**Hand-over after the body group visit**

The carmaker needs a front wiper module for a new small car: a motor with a linkage that swings both wiper arms together, fitted as one unit under the cowl panel. They plan 200,000 cars a year and will pay up to 28 euro a module.

**Fixed by the car** (seen from the side away from the arms, measured from the left body bolt; bolts and arm shafts are parallel)
- Two M6 body bolts with wide washers, 516 mm apart.
- A level fork, slot 20 mm wide, edge 8 mm thick: 277 mm right, 123 mm up, 7 mm to the arms' side of the bolts' mounting face.
- Arm shafts 41 mm inside each bolt and 1.5 mm above it. The arms fit 12 mm shafts with a knurled 1:3 taper and M8 thread. The taper starts 63 mm to the arms' side of the mounting face.
- A five-way plug for 2.8 x 0.5 mm tabs: slow, fast, supply, earth, and a return line that the stalk switch joins to slow when off.

**What it must do**
- Sweep each arm 70 to 95 degrees. On wet glass each arm resists with about 2.5 N m.
- Run at two speeds on the car's 12 V supply, which stands at 13.5 V with the engine running. The rules ask for 45 wipes a minute or more at fast, 10 to 55 at slow, and 15 between them.
- After switching off, run on and rest within 3 degrees of the same place.
- Survive a blade frozen or blocked anywhere in its stroke: nothing bent, nothing burnt out.
- Last 1.5 million wipes at -30 to +80 °C, in rain and road salt.
- Keep gear noise out of the body.

**Limits**
- Room: 620 long, 170 high, 170 mm deep, shaft ends included.
- Mass: 2.5 kg.

They have had bent linkages after snow, so expect questions on the frozen blade.

# The design

## What the crank and rods must bear

Both arms go out and back in one crank turn. With sweeps near 80 degrees, wet glass asks for 2 x 2.5 N m x 2.83 rad / 2π = 2.3 N m at the crank on average. The motor needs several times that to break ice. I set 600 N mm at the stalled armature, which gives 0.6 x 60 x 0.5 = 18 N m at the crank through a 60:1 worm gear of about half efficiency.

The frozen blade sizes the linkage. With the crank 45 degrees from a dead centre, 18 N m puts 18 / (0.042 x 0.707) = 606 N into one rod. I use 600 N. Nearer the dead centre the force climbs, and the check returns to that.

## Getting one turning shaft to two rocking arms

| Choice | Taken | Alternative | Why it loses |
|---|---|---|---|
| Rods | both on one crank stud, 195 and 236 long | one rod to the near lever, another across to the far one | the second rod is about 434 long and buckles at (236/434)² = 30 % of the load |
| Reversal | motor turns one way; the crank reverses the arms | reversing motor | needs electronics and a position sensor, against the price |
| Reduction | one worm and wheel, 60:1 | spur gears | three stages of about 4:1, and they do not hold the blades |
| Motor | along the frame | upright on the frame | it is 169 long, and 170 of height leaves no room for the frame |
| Frame | steel tube 20 x 1.5 | open channel of the same strip | about a hundredth of the torsional stiffness (65 against 7,460 mm⁴) |
| Pivot housings | nylon, shaft runs in the bore | die-cast aluminium with bushes | four more bushes to buy and fit, against the price |

The crank is 42 long and the levers 67 and 63. The sweeps are 2 asin(42/67) = 78 degrees and 2 asin(42/63) = 84 degrees. Rod and lever never come closer to one line than 47 degrees. Both levers stand on the same side of the tube, so the arms swing together.

The rods lie 13.5 apart, one over the other. The lower one passes 3.75 over the end of the output shaft, so the crank turns freely. The left lever is stepped 20.5 to reach the upper rod, the right one 7.

## A frame that takes the rods' offset pull

The upper rod runs 49.5 in front of the tube's axis, so 600 N bends the frame with 29.7 N m. The round tube has a section modulus of 375 mm³ and sees 79 MPa. A solid bar of equal strength would weigh about 575 g against 258 g and use up the mass allowance.

The tube's middle is flattened to 10 high as a seat for the motor's feet. Each end is crimped with four dents onto a hollow nylon spigot. The spigot's root sees a nominal 29.7 N m / 451 mm³ = 66 MPa. With a corner radius of 1 the skin there would see an estimated 126 MPa, and damp PA6-GF30 breaks at about 110 MPa in plain tension. The radius is therefore 2.5, on a shoulder slightly wider than the tube, which brings the skin to an estimated 103 MPa. That margin is thin, and it is gone at 80 °C, where the nylon is weaker still. A metal core in the spigot, or rods that give at a lower force, must be worked out, and the corner then proved at 600 N or that lower force, damp and hot. Two sloping ribs brace the pivot boss behind the plate.

At the body, rubber grommets hold the two eyes and a rubber spool fills the fork, so no metal path carries gear noise from the frame. Steel sleeves, 1 shorter than the grommets, take the bolts' clamping.

## Motor, gear and the way to park

The can's wall is 3 thick because it carries the magnets' flux. An air gap of about 0.37 T over 49 x 30 mm gives 0.54 mWb a pole. Half of it returns through each side: 0.27 mWb / (3 x 57 mm) = 1.6 T. A wall of 2 would need 2.4 T, which this steel cannot carry.

A third brush gives the fast speed. It stands 68 degrees ahead of the slow one, so that the field helps to reverse the current in each coil, and it is stepped to 3 wide to short a coil only briefly. At 60 degrees the coils between the brushes would use 90 of the magnet's 120 degrees and give 54 wipes a minute at 12 V, 3 short of the 42 + 15 = 57 that the rules ask for. At 68 they use 82, which gives 54 x 90 / 82 = 59, less about 1 for the higher current.

A brass plate turns with the wheel under three fingers. After switching off, the supply finger feeds the motor until a 44-degree notch opens the circuit. A 24-degree tongue then shorts the armature and brakes it. The crank is then near its dead centre with both rods, where 12 degrees of crank moves an arm by less than 2. Wind on the arms also has little leverage there, and the worm and brush drag hold the rest.

## Pieces at 200,000 a year

| Piece | Material | Process, and what it asks |
|---|---|---|
| Frame tube | S355, zinc | saw, flatten and crimp in one stroke, then pierce; constant girth |
| Pivot housings | PA6-GF30 | injection mould with a slide, ream; even walls, draft |
| Levers, crank | S355, zinc | press; bend radius 4 on 4.5 sheet; the crank's taper is bored |
| Rods | galvanised DX51D, 1.5 | blank and form a channel; flat eyes, constant developed width |
| Ball studs | 16MnCr5, zinc | cold head; tails that can be riveted |
| Sockets | acetal | mould into the rod eyes; a lip that strips off its core |
| Pivot and output shafts | 23MnB4, zinc | extrude, roll threads, grind |
| Gear housing | A380, bare | die cast with two slides, then machine |
| Worm wheel | PA6-GF30 | mould on shaft and park plate, hob |
| Armature shaft | C45 | turn, cut and harden the worm, grind |
| Laminations | DC01, 1 thick | stamp |
| Can | DC01, painted | deep draw in stages; holes last |
| Cover, brush holder | PBT-GF30 | injection mould; clips and boxes open along the pull |
| Grommets, spool, caps; boots | EPDM; CR | compression mould; small undercuts |

Bought: sintered bushes, magnets, commutator, wire, brushes, chokes, capacitors, thermal cut-out, slot liners, contact rivets, solder tags, lead sleeve, O-rings, circlips, shims, fasteners and the vent membrane.

## Order of assembly

1. Build and wind the armature. Fit thrust disc, spherical bush, retainer and magnets in the can.
2. Fit bushes and the loaded brush holder in the gear housing, then armature and can. Set 0.1 of armature end play with the thrust screw and lock it with adhesive.
3. Turn the wheel into mesh, and clip on the cover with its contacts. Put the nuts into the feet and the spool on its peg.
4. Fit grommets and sleeves in the pivot housings, and crimp these to the tube. Rivet studs and shafts to the levers, and fit these with O-rings, shims, circlips and caps.
5. Screw the motor to the tube. The screw heads pass through the lower wall and clamp only the upper one, so the tube is not crushed.
6. Run the motor to park, and fix the crank at the angle where it will line up with the rods.
7. Fit the boots on the studs, snap on the right rod, fit the boot between the rods, and snap on the left rod.

## Check against the brief

| Target | Verdict |
|---|---|
| Bolts, fork, arm seats, plug | met as dimensioned: bolts 198 + 236 + 2 x 41 = 516 apart; fork 277 right, 123 up, 7 to the arms' side; shafts 41 inside and 1.5 above the bolts, tapers from 63; five tabs 2.8 x 0.5 |
| Sweep 70 to 95 degrees | met: 78 and 84 |
| Speeds | to be tested; estimated 49 and 69 wipes a minute at 13.5 V, and 42 and 58 at 12 V, with the engine off, where the gap of 15 has a margin of only 1. The fast brush's angle is to be tested too, as sparking may cost brush life |
| Rest within 3 degrees | to be tested; met if the brake stops the crank within the tongue |
| Frozen blade, nothing bent | **missed near the ends of the stroke, and farther from them at 80 °C** |
| Frozen blade, nothing burnt out | to be tested; the cut-out opens within 15 s at 11 A |
| 1.5 million wipes | to be tested; 510 h at slow, against an estimated brush life of 1,800 h |
| -30 to +80 °C, rain, salt | to be tested; O-rings, gasket, boots and vent are provided |
| Gear noise | to be tested |
| 620 x 170 x 170 | met: 558 x 149 x 151 |
| 2.5 kg | met: 2.19 kg |
| 28 euro | not costed; served by bush-free nylon pivots, a one-way motor and a bare casting. The sum is due before release, with the rods that give |

**The miss.** At 600 N the levers reach an estimated 310 MPa, below the yield of S355. A hard block 15 degrees before a dead centre gives 13 / (0.042 x 0.259) = 1,200 N even at 13 N m, and rod eyes and levers begin to yield at an estimated 700 N. Thicker rods and levers would only pass the load on: the spigots would see 132 MPa. Bearing the force would mean metal pivot housings, against the price. Instead, each rod must give in push and pull before its force passes 600 N, or less if the hot spigot bears less, wherever the blade is blocked. The room, mass and cost of this are to be worked out, and the customer must be told of the miss.

**Other weak spots**
- The wheel's nylon teeth have no margin at a hot stall. The cut-out keeps it short but does not lower the load, so a larger wheel with coarser teeth or a stronger nylon must be worked out.
- A cold stall loads the magnets hardest. They are a high-coercivity grade, to be proved at -30 °C.
- The pivots have 0.4 of end play when dry, because the nylon boss grows by an estimated 0.28 when damp and hot.
- The sockets' lips stand only 0.25 behind the balls, so that they can snap on. The force that pulls them off hot is to be tested; if it is low, the lips must grow.
- Laminations 1 thick cost some iron loss.

**Open points.** The model below still has rigid rods.
- Rods that give, and the sum of the costs with them: they hold up release.
- Test of the speeds and of the fast brush's sparking: it holds up release, as the gap is a rule.
- A spigot that bears the rods' force hot, and proof of the spigot's corner: it holds up release too.
- Wheel teeth with a margin at a hot stall: likewise.

design.py (build123d, millimetres) builds the pieces and their assembly, and ends with product, the parts list, where each made piece names the folder of its shop programs. Part 1 of 2:

FILE: design.py
"""Front windscreen wiper module: a worm-gear motor on a tube frame rocks two pivot shafts by a crank and two rods.
Sizes run from the output shaft: x along the tube, y up, z from the tube's middle toward the rods. STAND sets that upright."""
import math
from functools import cache

from build123d import *


DRAFT, FIT, END_PLAY = 1, 0.05, 0.2  # each shaft's outer shim is picked by thickness to set its end play
MOULDED_FIT, STRETCH = 0.1, 0.96  # play a side in moulded and drawn seats; a rubber bore, as a share of its seat
LEFT, RIGHT = 0, 1

# Linkage (left, right)
CRANK_R, CRANK_ANGLE = 42, 111
PIVOT_X, PIVOT_Y = (-198, 236), -47.5
LEVER_L, ROD_L = (67, 63), (195, 236)
CRANK_W, CRANK_T, CRANK_Z, CRANK_STEP, CRANK_BENDS = 25, 4.5, 18.5, 3, (16, 28)
LEVER_W, LEVER_T, LEVER_Z, LEVER_BENDS = 27, 4.5, 14.5, (19, 43)
ARM_BEND_R, ARM_NOSE = 4, 12  # inner bend radius; metal beyond a stud
BALL_D, LOW_BALL_D, BALL_H, NECK_D = 12, 13, 10, 9  # ball studs
COLLAR_D, COLLAR_H, RIVET_D, RIVET_H = 15, 1.5, 12, 1.5  # their collar and riveted tail
SOCKET_D, SOCKET_H, CAP_H, LIP = 20, 3.5, 9, 0.25  # the lip stands this far behind the ball
LIP_WALL, LIP_ROOT, LIP_LAND, LIP_GROOVE = 1.1, -1.5, 0.3, 1  # a groove frees the lip, which stretches as one ring
BOOT_SEAT = (18, SOCKET_H - COLLAR_H)  # diameter and level of the open socket's neck
STACK = BALL_H + SOCKET_H  # from the right rod to the left rod
LOW_Z = CRANK_Z + CRANK_STEP + CRANK_T + BALL_H
ROD_Z = (LOW_Z + STACK, LOW_Z)
LEVER_STEP = [z - BALL_H - LEVER_T - LEVER_Z for z in ROD_Z]
ROD_W, ROD_T, ROD_ARC = 22, 1.5, 5  # strip width, thickness, length of a bend
EYE_D, EYE_KEY = 15, 3  # hole for a socket, and the notch that keys it
FLAT, CHANNEL, NARROW, SHALLOW = (3, 0), (2.5, 80), (0.6, 88), (2, 50)  # rod sections: half the floor, flange angle
ROD_RUNS = [(17, FLAT), (31, CHANNEL), (62, CHANNEL), (79, NARROW), (-57, NARROW), (-39, SHALLOW), (-34, SHALLOW), (-16, FLAT)]
SPLASH_AT, SPLASH = 13.5, (2, 28, 13)

# Frame
TUBE_D, TUBE_WALL, TUBE_Y = 20, 1.5, -40.5
SEAT_H, SEAT_HALF, SEAT_RUN = 10, 62, 28  # the flattened middle: height, half length, run-out
DENT_R, DENT_DEEP, DENT_AT, DENT_ANGLE = 4, 1.5, (11, 26), 38
SHOULDER, ROOT_R, SPIGOT_L, SPIGOT_BORE = 24.5, 2.5, 34, 8.6  # from the pivot
TUBE_X = (PIVOT_X[LEFT] + SHOULDER + ROOT_R, PIVOT_X[RIGHT] - SHOULDER - ROOT_R)
PLATE_W, PLATE_T, PLATE_DEEP, PLATE_END, PLATE_DROP = 30, 3, 10, 62, 1.5  # the eye plate
BOSS_D, BOSS_BACK = 18.5, -62  # the pivot boss reaches past the motor, through the cowl
GUSSETS, GUSSET_DEEP = [(0, 3), (6, 8.5)], 26  # two sloping ribs behind the plate brace the boss against the spigot
PIVOT_PLAY = 0.4  # a pivot shaft's end play in the dry moulding; the nylon boss grows into it when damp and hot
EYE_X, GROMMET, GROMMET_WAIST, GROMMET_LIP = 41, (29, 22.5), (23.5, 17), 4
SLEEVE, SLEEVE_WALL = (18, 12), 1  # for an M6 body bolt
SHAFT_D, BUSH_D, OUTPUT_BUSH_L = 12, 16, 25  # shafts, and the output shaft's bush
PIVOT_BORE, GREASE_GROOVE = SHAFT_D + FIT, (6.7, 2)  # a pivot shaft runs in its greased boss; reach and width of three grooves
SEAL, GLAND_D, GLAND_L, LEAD_IN = (12, 1.5), 14.5, 2.5, 20  # O-rings, squeezed 15 %, and their seats
SHIM_T, CLIP_T, CLIP_GROOVE = 0.5, 1, (11.5, 1.1)  # DIN 988 shims, DIN 471 circlips
TAPER, NUT_THREAD, NUT_PITCH = 3, 8, 1.25  # the standard seat of wiper arms and crank: knurled 1:3 taper and M8
CRANK_HOLE, DRAW, UNDERCUT = 8.6, 0.5, (6.4, 1.3)  # the crank's taper at its small end, room to draw it on, thread relief
SEAT_D = NECK_D + FIT  # knurled seats of the studs
HUB_D, HUB_COLLAR = 11, 17  # a lever's hole for the knurled pivot shaft, and the collar under it
BOSS_FRONT = LEVER_Z - COLLAR_H - SHIM_T
ARM_SEAT_Z, PIVOT_END = (-70, -79), -92  # the arms sweep clear of motor and plug
ARM_SEAT_D = SHAFT_D - FIT - (ARM_SEAT_Z[0] - ARM_SEAT_Z[1]) / TAPER
SPREAD_D, SPREAD_H = 14, 2.5  # the pivot shaft's end, spread over the lever

# Gearbox
STALL, ARMATURE_STALL, WIPES = 18, 600, 45  # N m at the crank, N mm at the armature, wipes a minute at slow speed
MODULE, TEETH, WORM_D, FACE, BACKLASH = 1, 60, 8, 10, 0.2
THICKER = 0.4  # the plastic teeth take this much from the steel thread
HELIX = math.degrees(math.asin(MODULE / WORM_D))
LEAD = math.pi * MODULE / math.cos(math.radians(HELIX))
WHEEL_R = TEETH * LEAD / (2 * math.pi)
WORM_Y, WORM_Z = WHEEL_R + WORM_D / 2, -14  # the worm's axis, where the die parts
WHEEL_BACK = WORM_Z - FACE / 2
HEX_AF, HEX_Z, HUB_Z = 17, (-20, -14), (-22.5, -13)  # the output shaft's head, and the wheel's hub round it
CASE_R, CASE_WALL, RIM_Z, FLOOR_Z, FACE_Z, RIB_Z = 35, 2.6, -26, -7.5, -5, 2
PAD_X, PAD_Y, TROUGH_Y, NOSE_X = 35, 58, 44, -37
TOWER_R, TOWER_Z = 11.5, (HUB_Z[1] + SHIM_T, 15)
FOOT_X, FOOT_T, FOOT_FRONT, BOLT_X, BOLT_HOLE = 53, 5, 12, 43.5, 6.6
SOLE_Y, HEAD_HOLE = TUBE_Y + SEAT_H / 2, 11.5
TIP_ROOM = 9  # above a nut's seat, so that the longest motor screw clamps before its tip lands
SPARE_BOSS = (12.8, -17.5)
RIBS = [((6, 6.5), (23, 30), 2.6), ((8, 0.5), (47, 11), 2.6), ((21.5, 5), (21.5, 26), 1.6), ((10, 11.5), (22, 6), 1.6),
        ((21.5, 27), (36, 18), 1.6), ((-8, 4), (-29.3, 16.5), 2), ((0, 9), (0, 40), 2)]  # from, to, width
RIB_NODES = [(20.3, 5.4), (20.6, 24)]  # fill the sharp corners between ribs
BELL_R, BELL_BORE, BELL_FLOOR, FLANGE_R, FLANGE_X = 29, 26.5, 38.2, 33, 56
EAR_R, EAR_ANGLE, EAR_T, REGISTER_L = 37, 48, 6.3, 7  # the can's two screws
PEG_X, PEG_D, PEG_HEAD, PEG_FOOT, SPOOL_Y = 38, 9, (11, 3), 9, 64
SPOOL = [(28, 6), (20, 8), (26, 7)]  # diameter and height of foot, neck and top
CLIP_ANGLES, CLIP_W = (164, 240, 300, 352), 11
TOP_CLIPS = [(22, PAD_Y), (-12, TROUGH_Y)]  # the second holds the cover's corner down at the worm's trough
GASKET_T, SQUEEZE, COVER_T = 3, 1, 2  # sponge gasket
COVER_Z = RIM_Z - GASKET_T + SQUEEZE
VENT_D, MEMBRANE = 3, (8, 0.3)  # the sealed motor breathes through the cover's middle, behind a watertight membrane
WIRE_HOLE, LEAD_SLEEVE = (16, -7), (4, 6, 8)  # from the motor's axis; the tube that lines it
BAY_Y, LEAD_D, WAY_W, WAY_WALL = 42, 1.8, 1.7, 1  # the leads' slack lies in a walled bay; three grooves of the cover grip them
WAY_X = [PAD_X - CASE_WALL - 1.5 - WAY_W / 2 - k * (WAY_W + WAY_WALL) for k in range(3)]  # fast, slow, earth

# Park switch and plug
TRACK_R, TRACK_PITCH, PLATE_STRIP = 14, 5, 0.5  # tracks from inside: earth, common, supply
NOTCH, TONGUE = 44, 24  # degrees: the supply opens before the brake closes, and the crank stops within the tongue
ANCHOR = (4, 2.5)  # width and depth of the plate's tabs
TAB_W, TAB_T, TAB_X, TAB_L, SHROUD_H = 2.8, 0.5, 22, 11, 14  # DIN 46244 tabs 2.8 x 0.5
TAB_SEAT, LATCH = 1.5, (6, 4, 1.2)  # raised floor round the tabs; height, length and reach of the nose for the plug's latch
TAB_Y = [TRACK_R + k * TRACK_PITCH for k in range(-2, 3)]  # fast, slow, earth, common, supply
CONTACT_BEND_R, FINGER_FREE = 1.5, 3  # degrees by which a finger is bent further than it sits
CONTACT, CONTACT_HOLE = (3, 0.8, 6), 1.6  # a finger's contact rivet: diameter, height and dome of its head

# Motor
CAN_R, CAN_T, CAN_L, CAN_STEPS = 31, 3, 59, [(14, 67), (9, 76)]  # the wall carries the magnets' flux; steps of the end: radius, height
REGISTER_R, CAN_SEAL = CAN_R - CAN_T - MOULDED_FIT, (55.5, 2)  # the O-ring lies in the can's rounded mouth
CAN_HOLE = (33, 47, 3)  # height, angle and diameter; the punch is as wide as the wall is thick
ROTOR_D, WORM_HALF = 10.5, 12
TIP_BUSH, ROTOR_BUSH = (5, 9, 5), (10, 14, 10)  # sold oversize for reamed H7 seats
BALL_BUSH, BALL_SEAT_R = (6, 14, 10), 1  # ISO 2795 spherical bush; it aligns itself in the rounded mouth of the can's last step
TIP_BUSH_X, MID_BUSH_X = -27.3, 26
END_BUSH_X = FLANGE_X + CAN_STEPS[0][1] + BALL_SEAT_R - math.sqrt((BALL_BUSH[1] / 2 + BALL_SEAT_R + CAN_T) ** 2 - (CAN_STEPS[1][0] + BALL_SEAT_R) ** 2)
STAR_T, STAR_RING, STAR_ARM, STAR_ARMS, STAR_AT = 0.25, (9, 10.4), 3, 6, 1.7  # its retainer: strip, rim, arms, and depth before the bush's middle
THRUST_SCREW, DISC_D, DISC_T = (5, 8), 9, 1  # the screw sets the armature's end play against the disc in the can
THRUST_X, DISC_X = NOSE_X + THRUST_SCREW[1], FLANGE_X + CAN_STEPS[1][1] - CAN_T - DISC_T
PIN_SHANK, PIN_HEAD, PIN_CROWN = (3, 3), (4.5, 1.2), 25  # hardened thrust pins, with a flat crown for a low pressure
PIN_POCKET = [size + 0.2 for size in PIN_SHANK]  # each lies in grease, shut in by the screw or the disc
ROTOR_X = (THRUST_X + PIN_HEAD[1], DISC_X - PIN_HEAD[1] - 0.1)
CORE_R, CORE_X, LAMINATIONS, LAMINATION_T, SLOTS = 23, 72, 30, 1, 12
CORE_L, CORE_BORE, SLOT_MOUTH = LAMINATIONS * LAMINATION_T, ROTOR_D - 0.08, 2
INSULATOR_T, LINER_T = 1, 0.2  # between core and winding
INSULATOR_WALL, INSULATOR_HUB = 1.5, 2  # an end insulator's hub points away from the core, and carries its gate clear of the wire
COMMUTATOR_R, COMMUTATOR_L, COMMUTATOR_X = 10, 17, 47
MAGNET_L, MAGNET_ARC, AIR_GAP = 40, 120, 0.6
HOLDER_X, HOLDER_T, HOLDER_R, HOLDER_SCREW_R = 46, 2, BELL_BORE - 0.4, 22.5
GATE_FLAT, GATE_ANGLE = 0.6, 220  # a flat on the brush holder's rim keeps its gate clear of the housing
BRUSH_W, BRUSH_L, SPRING_D, SPRING_WIRE, SPRING_L, SPRING_FREE = 5, 9.5, 4.4, 0.3, 4.5, 14
FAST_TIP = (3, 4)  # the fast brush is stepped to this width and length, so that it shorts a coil only briefly
FAST_ADVANCE = 68  # the bars meet the fast brush this far before the slow one, so that the field helps to reverse each coil's current
BRUSH_ANGLES, CHOKE_ANGLES, CUTOUT_ANGLE, POCKET_R = (180, 0, -FAST_ADVANCE), (42, 330), 135, 19  # common, slow, fast; each feeds the pocket beside it
CHOKE, CUTOUT, CAPACITOR = (5, 12), (4, 8, 14), (3, 5, 7)
CAPACITOR_ANGLES, CAPACITOR_R, SOLDER_TAG = (75, 255), 15.5, (0.3, 4.5, 7.5)  # slow, fast; each is earthed to the housing by a tag: strip, reach, height

LOW, HIGH = (Align.CENTER, Align.CENTER, Align.MIN), (Align.CENTER, Align.CENTER, Align.MAX)
MOTOR = Location(Plane((0, WORM_Y, WORM_Z), x_dir=(0, 1, 0), z_dir=(1, 0, 0)))
CLIPS = [*(Rot(Z=a) * Pos(CASE_R) for a in CLIP_ANGLES), *(Pos(at) * Rot(Z=90) for at in TOP_CLIPS)]


def polar(r, angle):
    return r * math.cos(math.radians(angle)), r * math.sin(math.radians(angle))


EARS = [polar(EAR_R, EAR_ANGLE + turn) for turn in (0, 180)]


def outline(points):
    """A polygon; a third number rounds that corner."""
    with BuildSketch() as shape:
        Polygon(*[p[:2] for p in points], align=None)
        for x, y, r in (p for p in points if len(p) == 3):
            fillet(shape.vertices().sort_by_distance((x, y, 0))[0], r)
    return shape.sketch


def both_sides(points):
    return [*points, *((-p[0], *p[1:]) for p in reversed(points))]


def rectangle(x0, x1, y0, y1, r=0):
    return outline([(*p, r) if r else p for p in ((x0, y0), (x1, y0), (x1, y1), (x0, y1))])


def disc(radius):
    with BuildSketch() as shape:
        Circle(radius)
    return shape.sketch


def turned(points):
    """An outline of (radius, z), revolved about z."""
    with BuildPart() as body:
        with BuildSketch(Plane.XZ):
            add(outline(points))
        revolve(axis=Axis.Z)
    return body.part


def prism(sketch, z0, z1, angle=0, plane=Plane.XY, blend=0):
    """A sketch at z0, extruded to z1, narrowing by the draft angle and rounded at its far end."""
    with BuildPart() as body:
        with BuildSketch(plane.offset(z0)):
            add(sketch)
        extrude(amount=z1 - z0)
        if angle:
            sides = [f for f in body.faces() if abs(f.normal_at().dot(plane.z_dir)) < 0.5]
            draft(sides, plane.offset(z0), angle if z1 > z0 else -angle)
        if blend:
            fillet(body.faces().sort_by(Axis.Z)[-1 if z1 > z0 else 0].edges(), blend)
    return body.part


def bent_strip(middle, thickness, radius, width):
    """A strip along y, bent along a middle line of (x, z)."""
    with BuildPart() as strip:
        with BuildSketch(Plane.XZ):
            with BuildLine():
                FilletPolyline(*middle, radius=radius + thickness / 2)
            trace(line_width=thickness)
        extrude(amount=width / 2, both=True)
    return strip.part


# ---------------------------------------------------------------- linkage
def arm_line(length, width, thickness, step, bends):
    """Middle line of a stepped lever or crank."""
    low, high = thickness / 2, thickness / 2 + step
    return [(-width / 2, low), (bends[0], low), (bends[1], high), (length + ARM_NOSE, high)]


def stepped_arm(length, width, thickness, step, bends, hub):
    with BuildPart() as arm:
        add(bent_strip(arm_line(length, width, thickness, step, bends), thickness, ARM_BEND_R, width))
        with BuildSketch():
            SlotCenterPoint(((length + ARM_NOSE - width / 2) / 2, 0), (0, 0), width)
            Circle(hub / 2, mode=Mode.SUBTRACT)
            with Locations((length, 0)):
                Circle(NECK_D / 2, mode=Mode.SUBTRACT)
        extrude(amount=step + thickness, mode=Mode.INTERSECT)
    return arm.part


LEVERS = [(LEVER_L[side], LEVER_W, LEVER_T, LEVER_STEP[side], LEVER_BENDS, HUB_D) for side in (LEFT, RIGHT)]
CRANK = (CRANK_R, CRANK_W, CRANK_T, CRANK_STEP, CRANK_BENDS, CRANK_HOLE - 0.2)


def make_left_lever():
    return stepped_arm(*LEVERS[LEFT])


def make_right_lever():
    return stepped_arm(*LEVERS[RIGHT])


def crank_taper(z):
    """A point of the cone on which the nut draws the crank."""
    return (CRANK_HOLE + (CRANK_Z + CRANK_T - z) / TAPER) / 2, z


def make_crank():
    with BuildPart() as crank:
        add(stepped_arm(*CRANK))
        with Locations((0, 0, -CRANK_Z)):
            low, high = CRANK_Z, CRANK_Z + CRANK_T
            add(turned([(0, low), crank_taper(low), crank_taper(high), (0, high)]), mode=Mode.SUBTRACT)
    return crank.part


def stud(balls, grip, riveted):
    """Balls of (diameter, height) on one neck. Before it is riveted, the tail is straight and longer."""
    with BuildPart() as pin:
        Cylinder(SEAT_D / 2, grip if riveted else grip + RIVET_H * (RIVET_D / NECK_D) ** 2, align=HIGH)  # knurled
        Cylinder(COLLAR_D / 2, COLLAR_H, align=LOW)
        Cylinder(NECK_D / 2, balls[-1][1], align=LOW)
        for diameter, height in balls:
            with Locations((0, 0, height)):
                Sphere(diameter / 2)
        fillet([e for e in pin.edges().filter_by(GeomType.CIRCLE) if e.radius == NECK_D / 2 and e.center().Z > 1], 1)
        if riveted:
            with Locations((0, 0, -grip)):
                Cylinder(RIVET_D / 2, RIVET_H, align=HIGH)
    return pin.part


LEVER_BALLS, CRANK_BALLS = [(BALL_D, BALL_H)], [(LOW_BALL_D, BALL_H), (BALL_D, BALL_H + STACK)]


def make_ball_stud(riveted=True):
    return stud(LEVER_BALLS, LEVER_T, riveted)


def make_crank_stud(riveted=True):
    return stud(CRANK_BALLS, CRANK_T, riveted)


def rod_skin(section, side, more=0):
    """Edges of the rod's inner (side 1) or outer (side -1) skin, across it; more lengthens the flanges."""
    floor, angle = section
    a, lift = math.radians(angle), side * ROD_T / 2

    def point(along, way):
        turn = a * min(along / ROD_ARC, 1)
        y, z = (ROD_ARC / a * math.sin(turn), ROD_ARC / a * (1 - math.cos(turn))) if a else (min(along, ROD_ARC), 0)
        flange = max(along - ROD_ARC, 0)
        return Vector(0, way * (floor + y + flange * math.cos(a) - lift * math.sin(turn)), z + flange * math.sin(a) + lift * math.cos(turn))

    def bend(way):
        points = [point(ROD_ARC * k / 2, way) for k in range(3)][::way]
        return Edge.make_three_point_arc(*points) if a else Edge.make_line(points[0], points[2])

    tip = ROD_W / 2 - floor + more
    return [Edge.make_line(point(tip, -1), point(ROD_ARC, -1)), bend(-1), Edge.make_line(point(0, -1), point(0, 1)),
            bend(1), Edge.make_line(point(ROD_ARC, 1), point(tip, 1))]


def rod_section(section):
    inner, outer = rod_skin(section, 1), rod_skin(section, -1)
    return Wire([*inner, Edge.make_line(inner[-1] @ 1, outer[-1] @ 1), *outer[::-1], Edge.make_line(outer[0] @ 0, inner[0] @ 0)])


def rod_run(length, wire, beyond=ROD_W / 2):
    """Lofts wire(section) along the rod, easing from each section to the next."""
    runs = [(-beyond, FLAT), *((x % length, section) for x, section in ROD_RUNS), (length + beyond, FLAT)]
    lengths = []
    for (x0, first), (x1, second) in zip(runs, runs[1:]):
        shares = (0, 1) if first == second else [k / 6 for k in range(7)]
        sections = [[p + (q - p) * u * u * (3 - 2 * u) for p, q in zip(first, second)] for u in shares]
        lengths.append(Solid.make_loft([wire(s).moved(Pos(x0 + (x1 - x0) * u)) for u, s in zip(shares, sections)]))
    return lengths[0].fuse(*lengths[1:])


def rod_eye():
    with BuildSketch() as eye:
        Circle(EYE_D / 2)
        with Locations((EYE_D / 2, 0)):
            Circle(EYE_KEY / 2)
    return eye.sketch


@cache
def link_rod(length):
    with BuildPart() as rod:
        add(rod_run(length, rod_section))
        for x, way in ((0, -1), (length, 1)):
            with BuildSketch(Plane.XY):
                with Locations((x + way * ROD_W / 2, 0)):
                    Rectangle(ROD_W, ROD_W + 2)
                with Locations((x, 0)):
                    Circle(ROD_W / 2, mode=Mode.SUBTRACT)
                    add(rod_eye(), rotation=90 + 90 * way)
            extrude(amount=ROD_T, both=True, mode=Mode.SUBTRACT)
    return rod.part


def make_left_rod():
    return link_rod(ROD_L[LEFT])


def make_right_rod():
    return link_rod(ROD_L[RIGHT])

def cup(ball, closed):
    """A socket with the rod's eye in it. Greased and pressed on with pliers, its lip snaps behind the ball."""
    seat, mouth, r = ball / 2 + MOULDED_FIT, ball / 2 - LIP, SOCKET_D / 2
    lip = math.sqrt(seat**2 - mouth**2)
    rim = [(mouth, -lip), (mouth, -lip - LIP_LAND), (mouth + 0.5, -SOCKET_H), (r - 0.2, -SOCKET_H), (r, -ROD_T / 2), (r, ROD_T / 2)]
    with BuildPart() as body:
        with BuildSketch(Plane.XZ):
            with BuildLine():
                if closed:
                    Polyline(*rim, (r - 0.2, 2))
                    TangentArc((0, CAP_H), (r - 0.2, 2), tangent=(1, 0))
                    Line((0, CAP_H), (0, seat))
                else:
                    neck, level = BOOT_SEAT[0] / 2, BOOT_SEAT[1]
                    Polyline(*rim, (r - 0.2, level), (neck, level), (neck, SOCKET_H), (mouth + 0.5, SOCKET_H), (mouth, lip))
                ThreePointArc((0, seat) if closed else (mouth, lip), (seat, 0), rim[0])
            make_face()
        revolve(axis=Axis.Z)
        add(turned([(0.8, CAP_H - 0.4), (1.6, CAP_H - 0.4), (2, CAP_H), (0.8, CAP_H)]), mode=Mode.SUBTRACT)  # dimple round the cap's gate
        with BuildSketch(Plane.XY.offset(LIP_ROOT)):
            add(disc(mouth + LIP_WALL + LIP_GROOVE) - disc(mouth + LIP_WALL))
        extrude(amount=-SOCKET_H, mode=Mode.SUBTRACT)
    return body.part


def socket(ball, closed):
    with BuildPart() as moulding:
        add(cup(ball, closed))
        add(prism(disc(ROD_W / 2) - rod_eye(), -ROD_T / 2, ROD_T / 2), mode=Mode.SUBTRACT)
    return moulding.part


def make_socket():
    return socket(BALL_D, True)


def make_open_socket():
    return socket(LOW_BALL_D, False)

def boot(seat, room):
    """Stretched on its seat, and taller than its room so that its lip presses on the socket above."""
    bore, foot, lip, wall, h = 0.95 * seat / 2, seat / 2 + 1.8, SOCKET_D / 2 - 0.3, 1.2, room + 0.7
    return turned([(bore, 0), (foot, 0), (foot, COLLAR_H), (foot + 0.7, h / 2, 2), (lip, h), (lip - wall, h),
                   (foot + 0.7 - wall, h / 2, 1), (foot - wall, COLLAR_H), (bore, COLLAR_H)])


def make_boot():
    return boot(COLLAR_D, BALL_H - SOCKET_H)


def make_middle_boot():
    return boot(BOOT_SEAT[0], BALL_H - BOOT_SEAT[1])


def make_splash_collar():
    thick, wide, high = SPLASH
    with BuildPart() as collar:
        with BuildSketch():
            RectangleRounded(wide, high, 4)
        extrude(amount=thick)
        with BuildSketch():
            RectangleRounded(ROD_W + 3, ROD_T + 3, 1.5)  # hub
        extrude(amount=-2.5)
        Box(STRETCH * ROD_W, ROD_T - 0.2, 10, mode=Mode.SUBTRACT)
    return collar.part


# ---------------------------------------------------------------- frame
def dent(radius):
    """The crimping punch at one dent, measured from the tube's end along x."""
    with BuildPart() as punch:
        with BuildSketch():
            with Locations((sum(DENT_AT) / 2, 0)):
                SlotCenterToCenter(DENT_AT[1] - DENT_AT[0], 2 * radius)
            split(bisect_by=Plane.XZ)
        revolve(axis=Axis.X)
    return Pos(0, 0, TUBE_D / 2 + DENT_R - DENT_DEEP) * punch.part


def tube_body(inset):
    """The outside of the flattened tube, or with inset its bore. The girth stays the same."""
    def section(x, squeezed):
        high = TUBE_D - (TUBE_D - SEAT_H) * squeezed
        return Plane.YZ.offset(x) * SlotCenterToCenter(max(math.pi * (TUBE_D - high) / 2, 0.01), high - 2 * inset, 90).wire()

    shares = [k / 4 for k in range(5)]
    eased = [(SEAT_HALF + SEAT_RUN * u, 1 - u * u * (3 - 2 * u)) for u in shares]
    runs = [[(TUBE_X[0], 0), (-eased[-1][0], 0)], [(-x, s) for x, s in eased], [(-SEAT_HALF, 1), (SEAT_HALF, 1)], eased, [eased[-1], (TUBE_X[1], 0)]]
    lengths = [Solid.make_loft([section(*row) for row in run]) for run in runs]
    return lengths[0].fuse(*lengths[1:])


DENT_WAYS = [Rot(X=half + way * DENT_ANGLE) for half in (0, 180) for way in (1, -1)]
DENTS = [Pos(x) * Rot(Y=turn) * way for x, turn in zip(TUBE_X, (0, 180)) for way in DENT_WAYS]


def make_frame_tube():
    bore, outside = tube_body(TUBE_WALL), tube_body(0)
    with BuildPart() as hollow:
        add(bore)
        with Locations(*DENTS):
            add(dent(DENT_R + TUBE_WALL), mode=Mode.SUBTRACT)
    with BuildPart() as tube:
        add(outside)
        with Locations(*DENTS):
            add(dent(DENT_R), mode=Mode.SUBTRACT)
        add(hollow.part, mode=Mode.SUBTRACT)
        for diameter, way in ((BOLT_HOLE, -1), (HEAD_HOLE, 1)):  # the motor screws' heads go in from below
            with BuildSketch(Plane.XZ):
                with Locations((-BOLT_X, 0), (BOLT_X, 0)):
                    Circle(diameter / 2)
            extrude(amount=way * SEAT_H, mode=Mode.SUBTRACT)
    return tube.part


def plate_plan(inset):
    low, high, r = -PLATE_W / 2 - PLATE_DROP + inset, PLATE_W / 2 - PLATE_DROP - inset, PLATE_W / 2 - inset - 1
    return outline([(inset - PLATE_END, low, r), (SHOULDER - inset, low, 5 - inset), (SHOULDER - inset, high, 1), (inset - PLATE_END, high, r)])


BOSS_MOUTHS = [(BOSS_FRONT, -1), (BOSS_BACK, 1)]  # level and way in
SPIGOT = Pos(SHOULDER, TUBE_Y - PIVOT_Y) * Rot(Y=90)


def gland_core(mouth, way):
    """An O-ring's seat before it is reamed, with its finished lead-in."""
    wide, r = GLAND_D / 2 + 0.35, GLAND_D / 2 - 0.25
    profile = [(0, 0), (wide, 0), (r, (wide - r) / math.tan(math.radians(LEAD_IN))), (r - 0.05, GLAND_L), (0, GLAND_L)]
    return turned([(x, mouth + way * z) for x, z in profile])


def spigot_core():
    """The pin that hollows the spigot, so that its plastic lies outside, where the rod's offset pull bends it."""
    mouth = SPIGOT_BORE / 2 + 0.35
    return SPIGOT * turned([(0, 0), (SPIGOT_BORE / 2, 0, 2), (mouth, SPIGOT_L), (mouth, 2 * SPIGOT_L), (0, 2 * SPIGOT_L)])


@cache
def pivot_moulding():
    front, rise, lean, r = BOSS_FRONT, TUBE_Y - PIVOT_Y, math.tan(math.radians(DRAFT / 2)), TUBE_D / 2 - TUBE_WALL
    with BuildPart() as spigot:
        foot = r + ROOT_R + 0.1
        add(SPIGOT * turned([(0, -1), (foot, -1), (foot, 0), (r, 0, ROOT_R), (r, SPIGOT_L - 0.8), (r - 0.8, SPIGOT_L), (0, SPIGOT_L)]))
        with Locations(*(Pos(SHOULDER + ROOT_R, rise) * way for way in DENT_WAYS)):
            add(dent(DENT_R + TUBE_WALL), mode=Mode.SUBTRACT)  # grooves that the tube is crimped into
        add(spigot_core(), mode=Mode.SUBTRACT)
    with BuildPart() as shoulder:
        with Locations(Pos(0, rise) * Rot(Y=90)):
            Cylinder(r + ROOT_R + 0.2, SHOULDER, align=LOW)  # wide enough for the spigot's rounded corner
        with BuildPart(mode=Mode.INTERSECT):
            for way in (1, -1):
                add(prism(rectangle(SHOULDER - 3, SHOULDER, -PLATE_W, PLATE_W), 0, way * TUBE_D, DRAFT))
    with BuildPart() as gussets:
        for sides in GUSSETS:
            add(prism(rectangle(2, SHOULDER, *sides), 5, -GUSSET_DEEP, DRAFT / 2))
        slope = outline([(0, 5), (0, -GUSSET_DEEP), (SHOULDER - 1, -PLATE_DEEP), (SHOULDER - 1, 5)])
        add(prism(slope, -PLATE_W, PLATE_W, plane=Plane.XZ), mode=Mode.INTERSECT)
    with BuildPart() as housing:
        add(prism(plate_plan(0), 0, -PLATE_DEEP, DRAFT))
        add(prism(plate_plan(2.5), -PLATE_DEEP, -PLATE_T, DRAFT, blend=0.8), mode=Mode.SUBTRACT)
        box = [(0, 8), (9, 10.8), (SHOULDER - 1.5, 10.8, 1), (SHOULDER - 1.5, -10.8, 1), (9, -10.8), (0, -8)]  # from boss to shoulder
        add(prism(outline(box[::-1]), 0, 8, DRAFT))
        add(prism(rectangle(8, 17, -1, 1), 8, 9))
        add(prism(rectangle(19.5, 21.5, -10.5, 10.5), 8, 10))
        add(prism(rectangle(8, SHOULDER - 3, -13.8, -12.3), 0, 2))
        add(prism(rectangle(6, SHOULDER - 3.6, -8, 8, 1) - disc(BOSS_D / 2 + 0.7), -PLATE_T, 5, DRAFT), mode=Mode.SUBTRACT)
        add(shoulder.part)
        add(gussets.part)
        add(prism(rectangle(-5.8, 5.8, 7, PLATE_W / 2 - PLATE_DROP - 1), -PLATE_T, -PLATE_DEEP, DRAFT))  # the rim runs into the boss
        add(prism(rectangle(-3.8, 3.8, 0, PLATE_W), -PLATE_DEEP, -PLATE_T, DRAFT), mode=Mode.SUBTRACT)
        add(turned([(0, BOSS_BACK), (BOSS_D / 2, BOSS_BACK), (BOSS_D / 2 - BOSS_BACK * lean, 0), (BOSS_D / 2, front), (0, front)]))
        cored = PIVOT_BORE / 2 - 0.15
        add(turned([(0, BOSS_BACK), (cored, BOSS_BACK), (cored + BOSS_BACK * lean, 0), (cored - 0.3, front), (0, front)]), mode=Mode.SUBTRACT)
        for mouth, way in BOSS_MOUTHS:
            add(gland_core(mouth, way), mode=Mode.SUBTRACT)
            with PolarLocations(0, 3, start_angle=90):
                add(prism(rectangle(0, GREASE_GROOVE[0], -GREASE_GROOVE[1] / 2, GREASE_GROOVE[1] / 2), mouth, 0, DRAFT / 2), mode=Mode.SUBTRACT)
        with BuildSketch():
            with Locations((-EYE_X, -PLATE_DROP)):
                SlotOverall(*GROMMET_WAIST)
        extrude(amount=-PLATE_T, mode=Mode.SUBTRACT)
        add(spigot.part)
    return housing.part


def make_left_pivot_housing():
    r, drilled, deep = GLAND_D / 2, GLAND_D / 2 - 0.15, GLAND_L
    seat = [(0, 0), (r, 0), (r, deep), (drilled, deep), (drilled, deep + 0.5), (0, deep + 0.5 + 0.6 * drilled)]
    with BuildPart() as housing:
        add(pivot_moulding())
        Cylinder(PIVOT_BORE / 2, -2 * BOSS_BACK, mode=Mode.SUBTRACT)
        for mouth, way in BOSS_MOUTHS:
            add(turned([(x, mouth + way * z) for x, z in seat]), mode=Mode.SUBTRACT)
    return housing.part


def make_right_pivot_housing():
    return make_left_pivot_housing().mirror(Plane.YZ)


GROMMET_H = PLATE_T + 2 * GROMMET_LIP
SLEEVE_L = GROMMET_H - 1  # the body bolt squeezes the grommet by the rest


def make_grommet():
    with BuildPart() as grommet:
        with BuildSketch():
            SlotOverall(*GROMMET)
        extrude(amount=GROMMET_H)
        fillet(grommet.edges().filter_by(Plane.XY), 1)
        for z, deep, outer, inner in ((GROMMET_LIP, PLATE_T, [s + 2 for s in GROMMET], GROMMET_WAIST),
                                      (GROMMET_H - 1, 1, [s + 7.5 for s in SLEEVE], [s + 4 for s in SLEEVE])):  # waist; ring in the face
            with BuildSketch(Plane.XY.offset(z)):
                SlotOverall(*outer)
                SlotOverall(*inner, mode=Mode.SUBTRACT)
            extrude(amount=deep, mode=Mode.SUBTRACT)
        with BuildSketch():
            SlotOverall(*(STRETCH * s for s in SLEEVE))
        extrude(amount=GROMMET_H, mode=Mode.SUBTRACT)
    return grommet.part


def make_sleeve():
    with BuildPart() as sleeve:
        with BuildSketch():
            SlotOverall(*SLEEVE)
            SlotOverall(*(s - 2 * SLEEVE_WALL for s in SLEEVE), mode=Mode.SUBTRACT)
        extrude(amount=SLEEVE_L)
    return sleeve.part


SPOOL_H = sum(h for _, h in SPOOL)


def make_mount_spool():
    (foot, a), (neck, b), (top, _) = SPOOL
    head, sunk = PEG_HEAD[0] / 2, SPOOL_H - PEG_HEAD[1]
    return turned([(PEG_D / 2, 0), (foot / 2, 0, 1), (foot / 2, a, 2), (neck / 2, a, 0.5), (neck / 2, a + b, 0.5), (top / 2, a + b, 1),
                   (top / 2, SPOOL_H, 4), (head, SPOOL_H), (head, sunk), (PEG_D / 2, sunk)])


PIVOT_CLIP_Z = BOSS_BACK - SHIM_T - PIVOT_PLAY - CLIP_T
OUTPUT_CLIP_Z = TOWER_Z[1] + SHIM_T + END_PLAY
CRANK_SEAT, OUTPUT_END = [crank_taper(z - DRAW) for z in (CRANK_Z, CRANK_Z + CRANK_T)], CRANK_Z + CRANK_T + 8.5


def make_pivot_cap():
    """Stretched on the shaft; its skirt sheds the rain past circlip and boss."""
    bore, inner, outer, skirt = STRETCH * SHAFT_D / 2, BOSS_D / 2 + 0.75, BOSS_D / 2 + 2, 6
    return turned([(bore, 0), (inner, 0), (inner, skirt), (outer, skirt), (outer, -1.3, 1.5), (bore + 1.5, -3), (bore, -3)])


def make_pivot_shaft(riveted=True):
    r, seat, thread, top = (SHAFT_D - FIT) / 2, (HUB_D + FIT) / 2, NUT_THREAD / 2, LEVER_Z + LEVER_T
    collar = [(r, LEVER_Z - COLLAR_H), (HUB_COLLAR / 2, LEVER_Z - COLLAR_H), (HUB_COLLAR / 2, LEVER_Z), (seat, LEVER_Z)]
    groove, g0, g1 = CLIP_GROOVE[0] / 2, PIVOT_CLIP_Z, PIVOT_CLIP_Z + CLIP_GROOVE[1]
    tail = top + 0.9 * SPREAD_H * (SPREAD_D / HUB_D) ** 2
    end = [(seat, top), (SPREAD_D / 2, top), (SPREAD_D / 2, top + SPREAD_H, 2.4), (0, top + SPREAD_H)] if riveted else [(seat, tail), (0, tail)]
    return turned([(0, PIVOT_END), (thread - 0.8, PIVOT_END), (thread, PIVOT_END + 0.8), (thread, ARM_SEAT_Z[1]), (ARM_SEAT_D / 2, ARM_SEAT_Z[1]),
                   (r, ARM_SEAT_Z[0]), (r, g0), (groove, g0), (groove, g1), (r, g1), *collar, *end])


# ---------------------------------------------------------------- gearbox
def make_output_shaft():
    r, thread, neck, (_, low), (_, high) = (SHAFT_D - FIT) / 2, NUT_THREAD / 2, UNDERCUT[0] / 2, *CRANK_SEAT
    groove, g1 = CLIP_GROOVE[0] / 2, OUTPUT_CLIP_Z + CLIP_T
    g0 = g1 - CLIP_GROOVE[1]
    with BuildPart() as shaft:
        add(turned([(0, HEX_Z[1]), (r, HEX_Z[1]), (r, g0), (groove, g0), (groove, g1), (r, g1), (r, low - 0.5), (r - 0.25, low), *CRANK_SEAT,
                    (neck, high), (neck, high + UNDERCUT[1]), (thread, high + UNDERCUT[1]), (thread, OUTPUT_END - 0.8), (thread - 0.8, OUTPUT_END), (0, OUTPUT_END)]))
        with BuildSketch(Plane.XY.offset(HEX_Z[0])):
            RegularPolygon(HEX_AF / 2, 6, major_radius=False)
        extrude(amount=HEX_Z[1] - HEX_Z[0])
    return shaft.part


def case_plan(inset=0, right=PAD_X):
    """Outline of the gear case: the wheel's circle, the worm's trough and the pad beside the motor."""
    with BuildSketch() as plan:
        Circle(CASE_R)
        Polygon((-25, 0), (PAD_X, 0), (right, 8), (right, PAD_Y), (12, PAD_Y), (0, TROUGH_Y), (-25, TROUGH_Y), align=None)
        fillet([v for v in plan.vertices() if v.Y > 20], 5)
        if inset:
            offset(amount=-inset)
    return plan.sketch


def flange_plan(radius):
    """The can's flange, with a corner for each screw."""
    with BuildSketch() as plan:
        Circle(radius)
        with PolarLocations(0, 2):
            add(outline([(0, 0), (radius, 0), (EARS[0][0] + 6, EARS[0][1] + 5.5, 5.5), (0, radius)]))
    return plan.sketch


def feet():
    """The bracket that stands on the tube, with its pockets."""
    seat = SOLE_Y + FOOT_T
    with BuildPart() as bracket:
        arch = outline(both_sides([(4, -2.5), (FOOT_X, -19.5, 4), (FOOT_X, SOLE_Y - 2), (26, SOLE_Y - 2), (26, seat, 1), (22.5, -25, 1.5)]))
        add(prism(arch, WORM_Z, FOOT_FRONT, DRAFT))
        split(bisect_by=Plane.XZ.offset(-SOLE_Y), keep=Keep.BOTTOM)
        hollow = outline(both_sides([(4, -5.2), (35, -16.2, 2), (35, seat, 2), (28.7, seat, 2), (24.2, -22.5, 2)]))
        add(prism(hollow, FOOT_FRONT, WORM_Z + 2.5, 2, blend=0.8), mode=Mode.SUBTRACT)
        for x in (-BOLT_X, BOLT_X):  # pockets for M6 nuts, and room for the screws' tips
            add(prism(rectangle(x - 5.3, x + 5.3, seat - 0.15, seat + 5.6, 0.5), FOOT_FRONT, -6, 0.6), mode=Mode.SUBTRACT)
            add(prism(rectangle(x - 3.6, x + 3.6, seat + 1, seat + TIP_ROOM, 1), FOOT_FRONT, WORM_Z + 2.5, DRAFT), mode=Mode.SUBTRACT)
            with Locations(Plane.XZ.offset(-SOLE_Y) * Pos(x)):
                Cylinder(BOLT_HOLE / 2, FOOT_T + 1, align=HIGH, mode=Mode.SUBTRACT)
        for x in (-SPARE_BOSS[0], 0, SPARE_BOSS[0]):
            add(prism(rectangle(x - 1.2, x + 1.2, -24, -7.5), FLOOR_Z, FOOT_FRONT, DRAFT))
        for x in (-SPARE_BOSS[0], SPARE_BOSS[0]):
            add(prism(rectangle(x - 4.4, x + 4.4, -24, SPARE_BOSS[1]), FLOOR_Z, FOOT_FRONT, DRAFT))
            with Locations((x, SPARE_BOSS[1])):
                add(turned([(0, FLOOR_Z), (5.5, FLOOR_Z), (5, FOOT_FRONT), (0, FOOT_FRONT)]))
                add(turned([(0, FACE_Z), (2.5, FACE_Z), (3, FOOT_FRONT), (0, FOOT_FRONT)]), mode=Mode.SUBTRACT)
    return bracket.part


def bell(stock):
    """The motor's end of the housing, about the motor's axis: brush chamber, flange, ears and register."""
    face = FLANGE_X + stock
    with BuildPart() as end:
        add(turned([(0, FLANGE_X - 5), (50, FLANGE_X - 2.3), (50, face), (0, face)]))
        for turn in (0, 180):
            with Locations(Rot(Z=turn)):
                x, back = EARS[0][0], FLANGE_X - EAR_T - 0.5  # an ear, which slopes into the flange
                ear = outline([(x - 13, FLANGE_X + 4), (x - 13, FLANGE_X - 1), (x - 4, back, 1.5), (x + 5, back, 1.5), (x + 5, FLANGE_X + 4)])
                add(prism(ear, 0, -35, DRAFT, Plane.XZ))
        add(prism(flange_plan(FLANGE_R), 0, face), mode=Mode.INTERSECT)
        tip = FLANGE_X + REGISTER_L
        add(turned([(0, PAD_X), (BELL_R, PAD_X + 1.2, 3), (BELL_R + 0.5, FLANGE_X),
                    (REGISTER_R + stock + 0.2, FLANGE_X), (REGISTER_R + stock, tip), (0, tip)]))
    return end.part


def bell_room():
    """What the slide forms: brush chamber with two bosses, the wires' hole and the cored bores for the armature's bushes."""
    tip, mid, small = FLANGE_X + REGISTER_L, ROTOR_BUSH[1] / 2, TIP_BUSH[1] / 2
    with BuildPart() as room:
        add(turned([(0, THRUST_X - 0.5), (small - 0.45, THRUST_X - 0.5), (small - 0.25, -20), (5.8, MID_BUSH_X - 6), (5.9, MID_BUSH_X - 1),
                    (mid - 0.5, MID_BUSH_X - 1), (mid - 0.25, BELL_FLOOR), (BELL_BORE - 0.3, BELL_FLOOR, 1.5), (BELL_BORE + 0.2, tip), (0, tip)]))
        with PolarLocations(HOLDER_SCREW_R, 2, start_angle=90):
            add(prism(rectangle(-4.7, 12, -4.7, 4.7, 4.5), BELL_FLOOR, HOLDER_X, 3), mode=Mode.SUBTRACT)
        with Locations(WIRE_HOLE):
            add(turned([(0, PAD_X - 4), (2.75, PAD_X - 4), (2.95, BELL_FLOOR + 1), (0, BELL_FLOOR + 1)]))
    return room.part


def tower_core():
    """The pin that cores the output bush's seat, from the wheel's side."""
    end = TOWER_Z[0] + OUTPUT_BUSH_L
    return turned([(0, TOWER_Z[0]), (BUSH_D / 2 - 0.3, TOWER_Z[0]), (BUSH_D / 2 - 1, end), (0, end)])


STOCK = 0.4

@cache
def housing_casting():
    with BuildPart() as webs:
        for (x0, y0), (x1, y1), width in RIBS:
            with Locations(Pos(x0, y0) * Rot(Z=math.degrees(math.atan2(y1 - y0, x1 - x0)))):
                add(prism(rectangle(0, math.dist((x0, y0), (x1, y1)), -width / 2 - 0.2, width / 2 + 0.2), FLOOR_Z, FOOT_FRONT, DRAFT))
        with Locations(*RIB_NODES):
            add(turned([(0, FLOOR_Z), (2.8, FLOOR_Z), (2.3, FOOT_FRONT), (0, FOOT_FRONT)]))
        add(turned([(0, FLOOR_Z), (50, FLOOR_Z), (50, RIB_Z), (CASE_R - 3, RIB_Z), (TOWER_R + 3, FOOT_FRONT - 1), (0, FOOT_FRONT - 1)]), mode=Mode.INTERSECT)
    with BuildPart() as housing:
        add(prism(case_plan(right=PAD_X + 2), WORM_Z, RIB_Z + 0.5, DRAFT))
        add(prism(case_plan(2.2), RIB_Z + 0.5, FACE_Z, 2, blend=1), mode=Mode.SUBTRACT)
        add(prism(rectangle(-FOOT_X, FOOT_X, SOLE_Y, -20), FACE_Z, FOOT_FRONT), mode=Mode.SUBTRACT)  # no rim under the arch
        add(prism(case_plan(right=PAD_X + 2), WORM_Z, RIM_Z, DRAFT))
        add(prism(rectangle(13, 30, 43.5, 53.5, 4.9), FACE_Z, FACE_Z + 0.6, 10))  # oblong pad
        add(feet())
        add(webs.part)
        add(turned([(0, FLOOR_Z), (TOWER_R, FLOOR_Z), (TOWER_R - 0.5, TOWER_Z[1]), (0, TOWER_Z[1])]))
        with Locations(MOTOR):
            add(bell(STOCK))
            add(turned([(0, NOSE_X), (8, NOSE_X + 0.6, 1.5), (8, -22), (0, -22)]))  # blind end of the worm's trough
        add(prism(outline([(NOSE_X + 1, 30), (NOSE_X + 1, 23), (-27, 18), (-24, 30)]), WORM_Z, WORM_Z + 2.5, 3))  # web under it
        add(prism(rectangle(PEG_X - 1.3, PEG_X + 1.3, PAD_Y - 2, SPOOL_Y), WORM_Z, WORM_Z + 11, DRAFT))  # rib under the spool
        with Locations(Pos(PEG_X, SPOOL_Y, WORM_Z) * Rot(X=-90)):
            head, neck = PEG_HEAD[0] / 2, SPOOL_H - PEG_HEAD[1]
            add(turned([(0, -PEG_FOOT), (PEG_D / 2, -PEG_FOOT), (PEG_D / 2, -2), (7, -1.7), (7, 0), (PEG_D / 2, 0), (PEG_D / 2, neck), (head, neck),
                        (head, neck + 1), (PEG_D / 2 - 0.5, SPOOL_H), (0, SPOOL_H + 0.3)]))
        add(prism(case_plan(CASE_WALL), RIM_Z, FLOOR_Z, 1.5, blend=1), mode=Mode.SUBTRACT)
        add(prism(rectangle(MID_BUSH_X - 3, PAD_X - 1, WORM_Y - 9.7, WORM_Y + 9.7, 2), FLOOR_Z, WORM_Z - 9.5, DRAFT))  # block for the middle bush
        add(prism(rectangle(MID_BUSH_X - 3, PAD_X + 2, WORM_Y - 6, WORM_Y + 6, 2), FLOOR_Z, FACE_Z + 0.8, 3))
        add(prism(rectangle(-1, MID_BUSH_X - 1, BAY_Y - 0.5, BAY_Y + 1.5), FLOOR_Z, WORM_Z - 9.5, DRAFT))  # walls off the leads' bay
        add(prism(disc(TOWER_R - 1), FLOOR_Z, TOWER_Z[0], 3))  # thrust face for the wheel
        with Locations(*CLIPS):  # lugs for the cover's clips
            add(prism(outline([(-1, WORM_Z), (1, WORM_Z), (1, WORM_Z - 0.6), (-0.5, WORM_Z - 4.5), (-1, WORM_Z - 4.5)]), -2.5, 2.5, plane=Plane.XZ))
        add(MOTOR * bell_room(), mode=Mode.SUBTRACT)
        add(tower_core(), mode=Mode.SUBTRACT)
        add(gland_core(TOWER_Z[1], -1), mode=Mode.SUBTRACT)
    return housing.part


HOLDER_TAP, HOLDER_DRILL = 7, 8.3  # depths of the brush holder's two M3 holes


def make_gear_housing():
    with BuildPart() as housing:
        add(housing_casting())
        Cylinder(GLAND_D / 2, 2 * TOWER_Z[1], mode=Mode.SUBTRACT)
        with Locations((0, 0, TOWER_Z[0])):
            Cylinder(BUSH_D / 2, OUTPUT_BUSH_L, align=LOW, mode=Mode.SUBTRACT)  # the bush stops at a shoulder
        with BuildPart(mode=Mode.PRIVATE) as cuts:
            tip, r = FLANGE_X + REGISTER_L, REGISTER_R
            add(turned([(r, FLANGE_X), (50, FLANGE_X), (50, tip), (r, tip)]))
            for (_, outer, length), x in ((TIP_BUSH, TIP_BUSH_X), (ROTOR_BUSH, MID_BUSH_X)):
                with Locations((0, 0, x)):
                    Cylinder(outer / 2, length + 3, align=LOW)
            with Locations((0, 0, NOSE_X)):
                Cylinder(THRUST_SCREW[0] / 2, THRUST_SCREW[1], align=LOW)  # M5
            with Locations(*((*ear, FLANGE_X) for ear in EARS)):
                Cylinder(2, EAR_T + 1, align=HIGH)  # M4
            with Locations((0, HOLDER_SCREW_R, HOLDER_X), (0, -HOLDER_SCREW_R, HOLDER_X)):
                Cylinder(1.5, HOLDER_TAP, align=HIGH)  # M3
                Cylinder(1.25, HOLDER_DRILL, align=HIGH)
        add(MOTOR * cuts.part, mode=Mode.SUBTRACT)
    return housing.part


def make_gasket():
    with BuildPart() as gasket:
        with BuildSketch():
            add(case_plan())
            add(case_plan(CASE_WALL + 0.1), mode=Mode.SUBTRACT)
        extrude(amount=GASKET_T)
    return gasket.part


def park_plan():
    """Seen with the crank along +x, so that the notch meets the fingers when the crank points to -x."""
    r = [TRACK_R + TRACK_PITCH * (k - 0.5) for k in range(4)]
    with BuildSketch() as plan:
        Circle(r[3])
        Circle(r[1], mode=Mode.SUBTRACT)
        notch, tongue = (TRACK_R + 2 * TRACK_PITCH) * math.radians(NOTCH) / 2, TRACK_R * math.radians(TONGUE) / 2
        add(rectangle(-notch, notch, -r[3] - 2, 0) - disc(r[2]), mode=Mode.SUBTRACT)
        add(rectangle(-tongue, tongue, -r[1] - 1, -r[0], 0.5))
    return plan.sketch


ANCHOR_R = TRACK_R + TRACK_PITCH / 2 - 1  # the tabs dive into the wheel before they reach the earth finger's track
ANCHOR_LINE = [(TRACK_R + TRACK_PITCH, PLATE_STRIP / 2), (ANCHOR_R, PLATE_STRIP / 2), (ANCHOR_R, ANCHOR[1])]


def make_park_plate():
    with BuildPart() as plate:
        add(prism(park_plan(), 0, PLATE_STRIP))
        with PolarLocations(0, 2):
            add(bent_strip(ANCHOR_LINE, PLATE_STRIP, PLATE_STRIP, ANCHOR[0]))
    return plate.part


WHEEL_RIM, WHEEL_HUB, WHEEL_WEB = 26.5, 13, 3.2


def wheel_blank():
    tip, back, front = WHEEL_R + MODULE, *(z - WHEEL_BACK for z in HUB_Z)
    with BuildPart() as wheel:
        add(turned([(0, back), (WHEEL_HUB - 2.2, back, 1), (WHEEL_HUB - 2, 0), (tip, 0), (tip - 0.1, FACE), (WHEEL_RIM + 0.2, FACE), (WHEEL_RIM, WHEEL_WEB, 1),
                    (WHEEL_HUB + 0.2, WHEEL_WEB, 1), (WHEEL_HUB, front), (0, front)]))
        with PolarLocations(0, 6, start_angle=30):
            add(prism(rectangle(WHEEL_HUB - 1, WHEEL_RIM + 1, -1, 1), WHEEL_WEB - 1, FACE - 1, DRAFT))
        add(Pos(0, 0, -WHEEL_BACK) * make_output_shaft(), mode=Mode.SUBTRACT)
        add(make_park_plate(), mode=Mode.SUBTRACT)
    return wheel.part


def make_worm_wheel():
    pressure = math.atan(math.tan(math.radians(20)) / math.cos(math.radians(HELIX)))
    base, twist = WHEEL_R * math.cos(pressure), math.degrees(FACE * math.tan(math.radians(HELIX)) / WHEEL_R)

    def flank(r, tooth, way):
        roll = math.acos(base / r)
        half = (LEAD - BACKLASH + 2 * THICKER) / 4 / WHEEL_R + math.tan(pressure) - pressure - math.tan(roll) + roll
        return polar(r, tooth * 360 / TEETH - twist / 2 + way * math.degrees(half))

    radii = (WHEEL_R - 1.25 * MODULE, WHEEL_R, WHEEL_R + 1.2 * MODULE)
    with BuildSketch() as teeth:
        with BuildLine():
            for k in range(TEETH):
                up, down = [flank(r, k, -1) for r in radii], [flank(r, k, 1) for r in radii[::-1]]
                ThreePointArc(*up), Line(up[2], down[0]), ThreePointArc(*down), Line(down[2], flank(radii[0], k + 1, -1))
        make_face()
    with BuildPart() as wheel:
        add(Solid.extrude_linear_with_rotation(teeth.face(), (0, 0, 0), (0, 0, FACE), twist))
        Cylinder(WHEEL_HUB, FACE, align=HIGH)
        add(wheel_blank(), mode=Mode.INTERSECT)
    return wheel.part


TAB_END, PAD_Z, STAKE_X, STAKE_D = COVER_Z - COVER_T - TAB_L, COVER_Z + 1.5, TAB_X - 4, 1.5
TAB_LINE = [(TAB_X, TAB_END), (TAB_X, PAD_Z + TAB_T / 2)]
TERMINAL_LINE = [*TAB_LINE, (STAKE_X - 3, PAD_Z + TAB_T / 2)]
CONTACT_Z = WHEEL_BACK - CONTACT[1]
FINGER_LINE = [*TAB_LINE, (TAB_X - 7.5, PAD_Z + TAB_T / 2), (3, CONTACT_Z - TAB_T / 2), (-2.2, CONTACT_Z - TAB_T / 2)]


def contact(line):
    with BuildPart() as strip:
        add(bent_strip(line, TAB_T, CONTACT_BEND_R, TAB_W))
        with Locations((STAKE_X, 0, PAD_Z)):
            Cylinder(STAKE_D / 2, TAB_T, align=LOW, mode=Mode.SUBTRACT)
    return strip.part


def make_park_finger():
    with BuildPart() as finger:
        add(contact(FINGER_LINE))
        with Locations((0, 0, CONTACT_Z)):
            Cylinder(CONTACT_HOLE / 2, TAB_T, align=HIGH, mode=Mode.SUBTRACT)
    return finger.part


def make_terminal():
    return contact(TERMINAL_LINE)


def clip_window():
    return prism(rectangle(-0.2, 3, -3.2, 3.2), COVER_Z - COVER_T, WORM_Z, DRAFT)
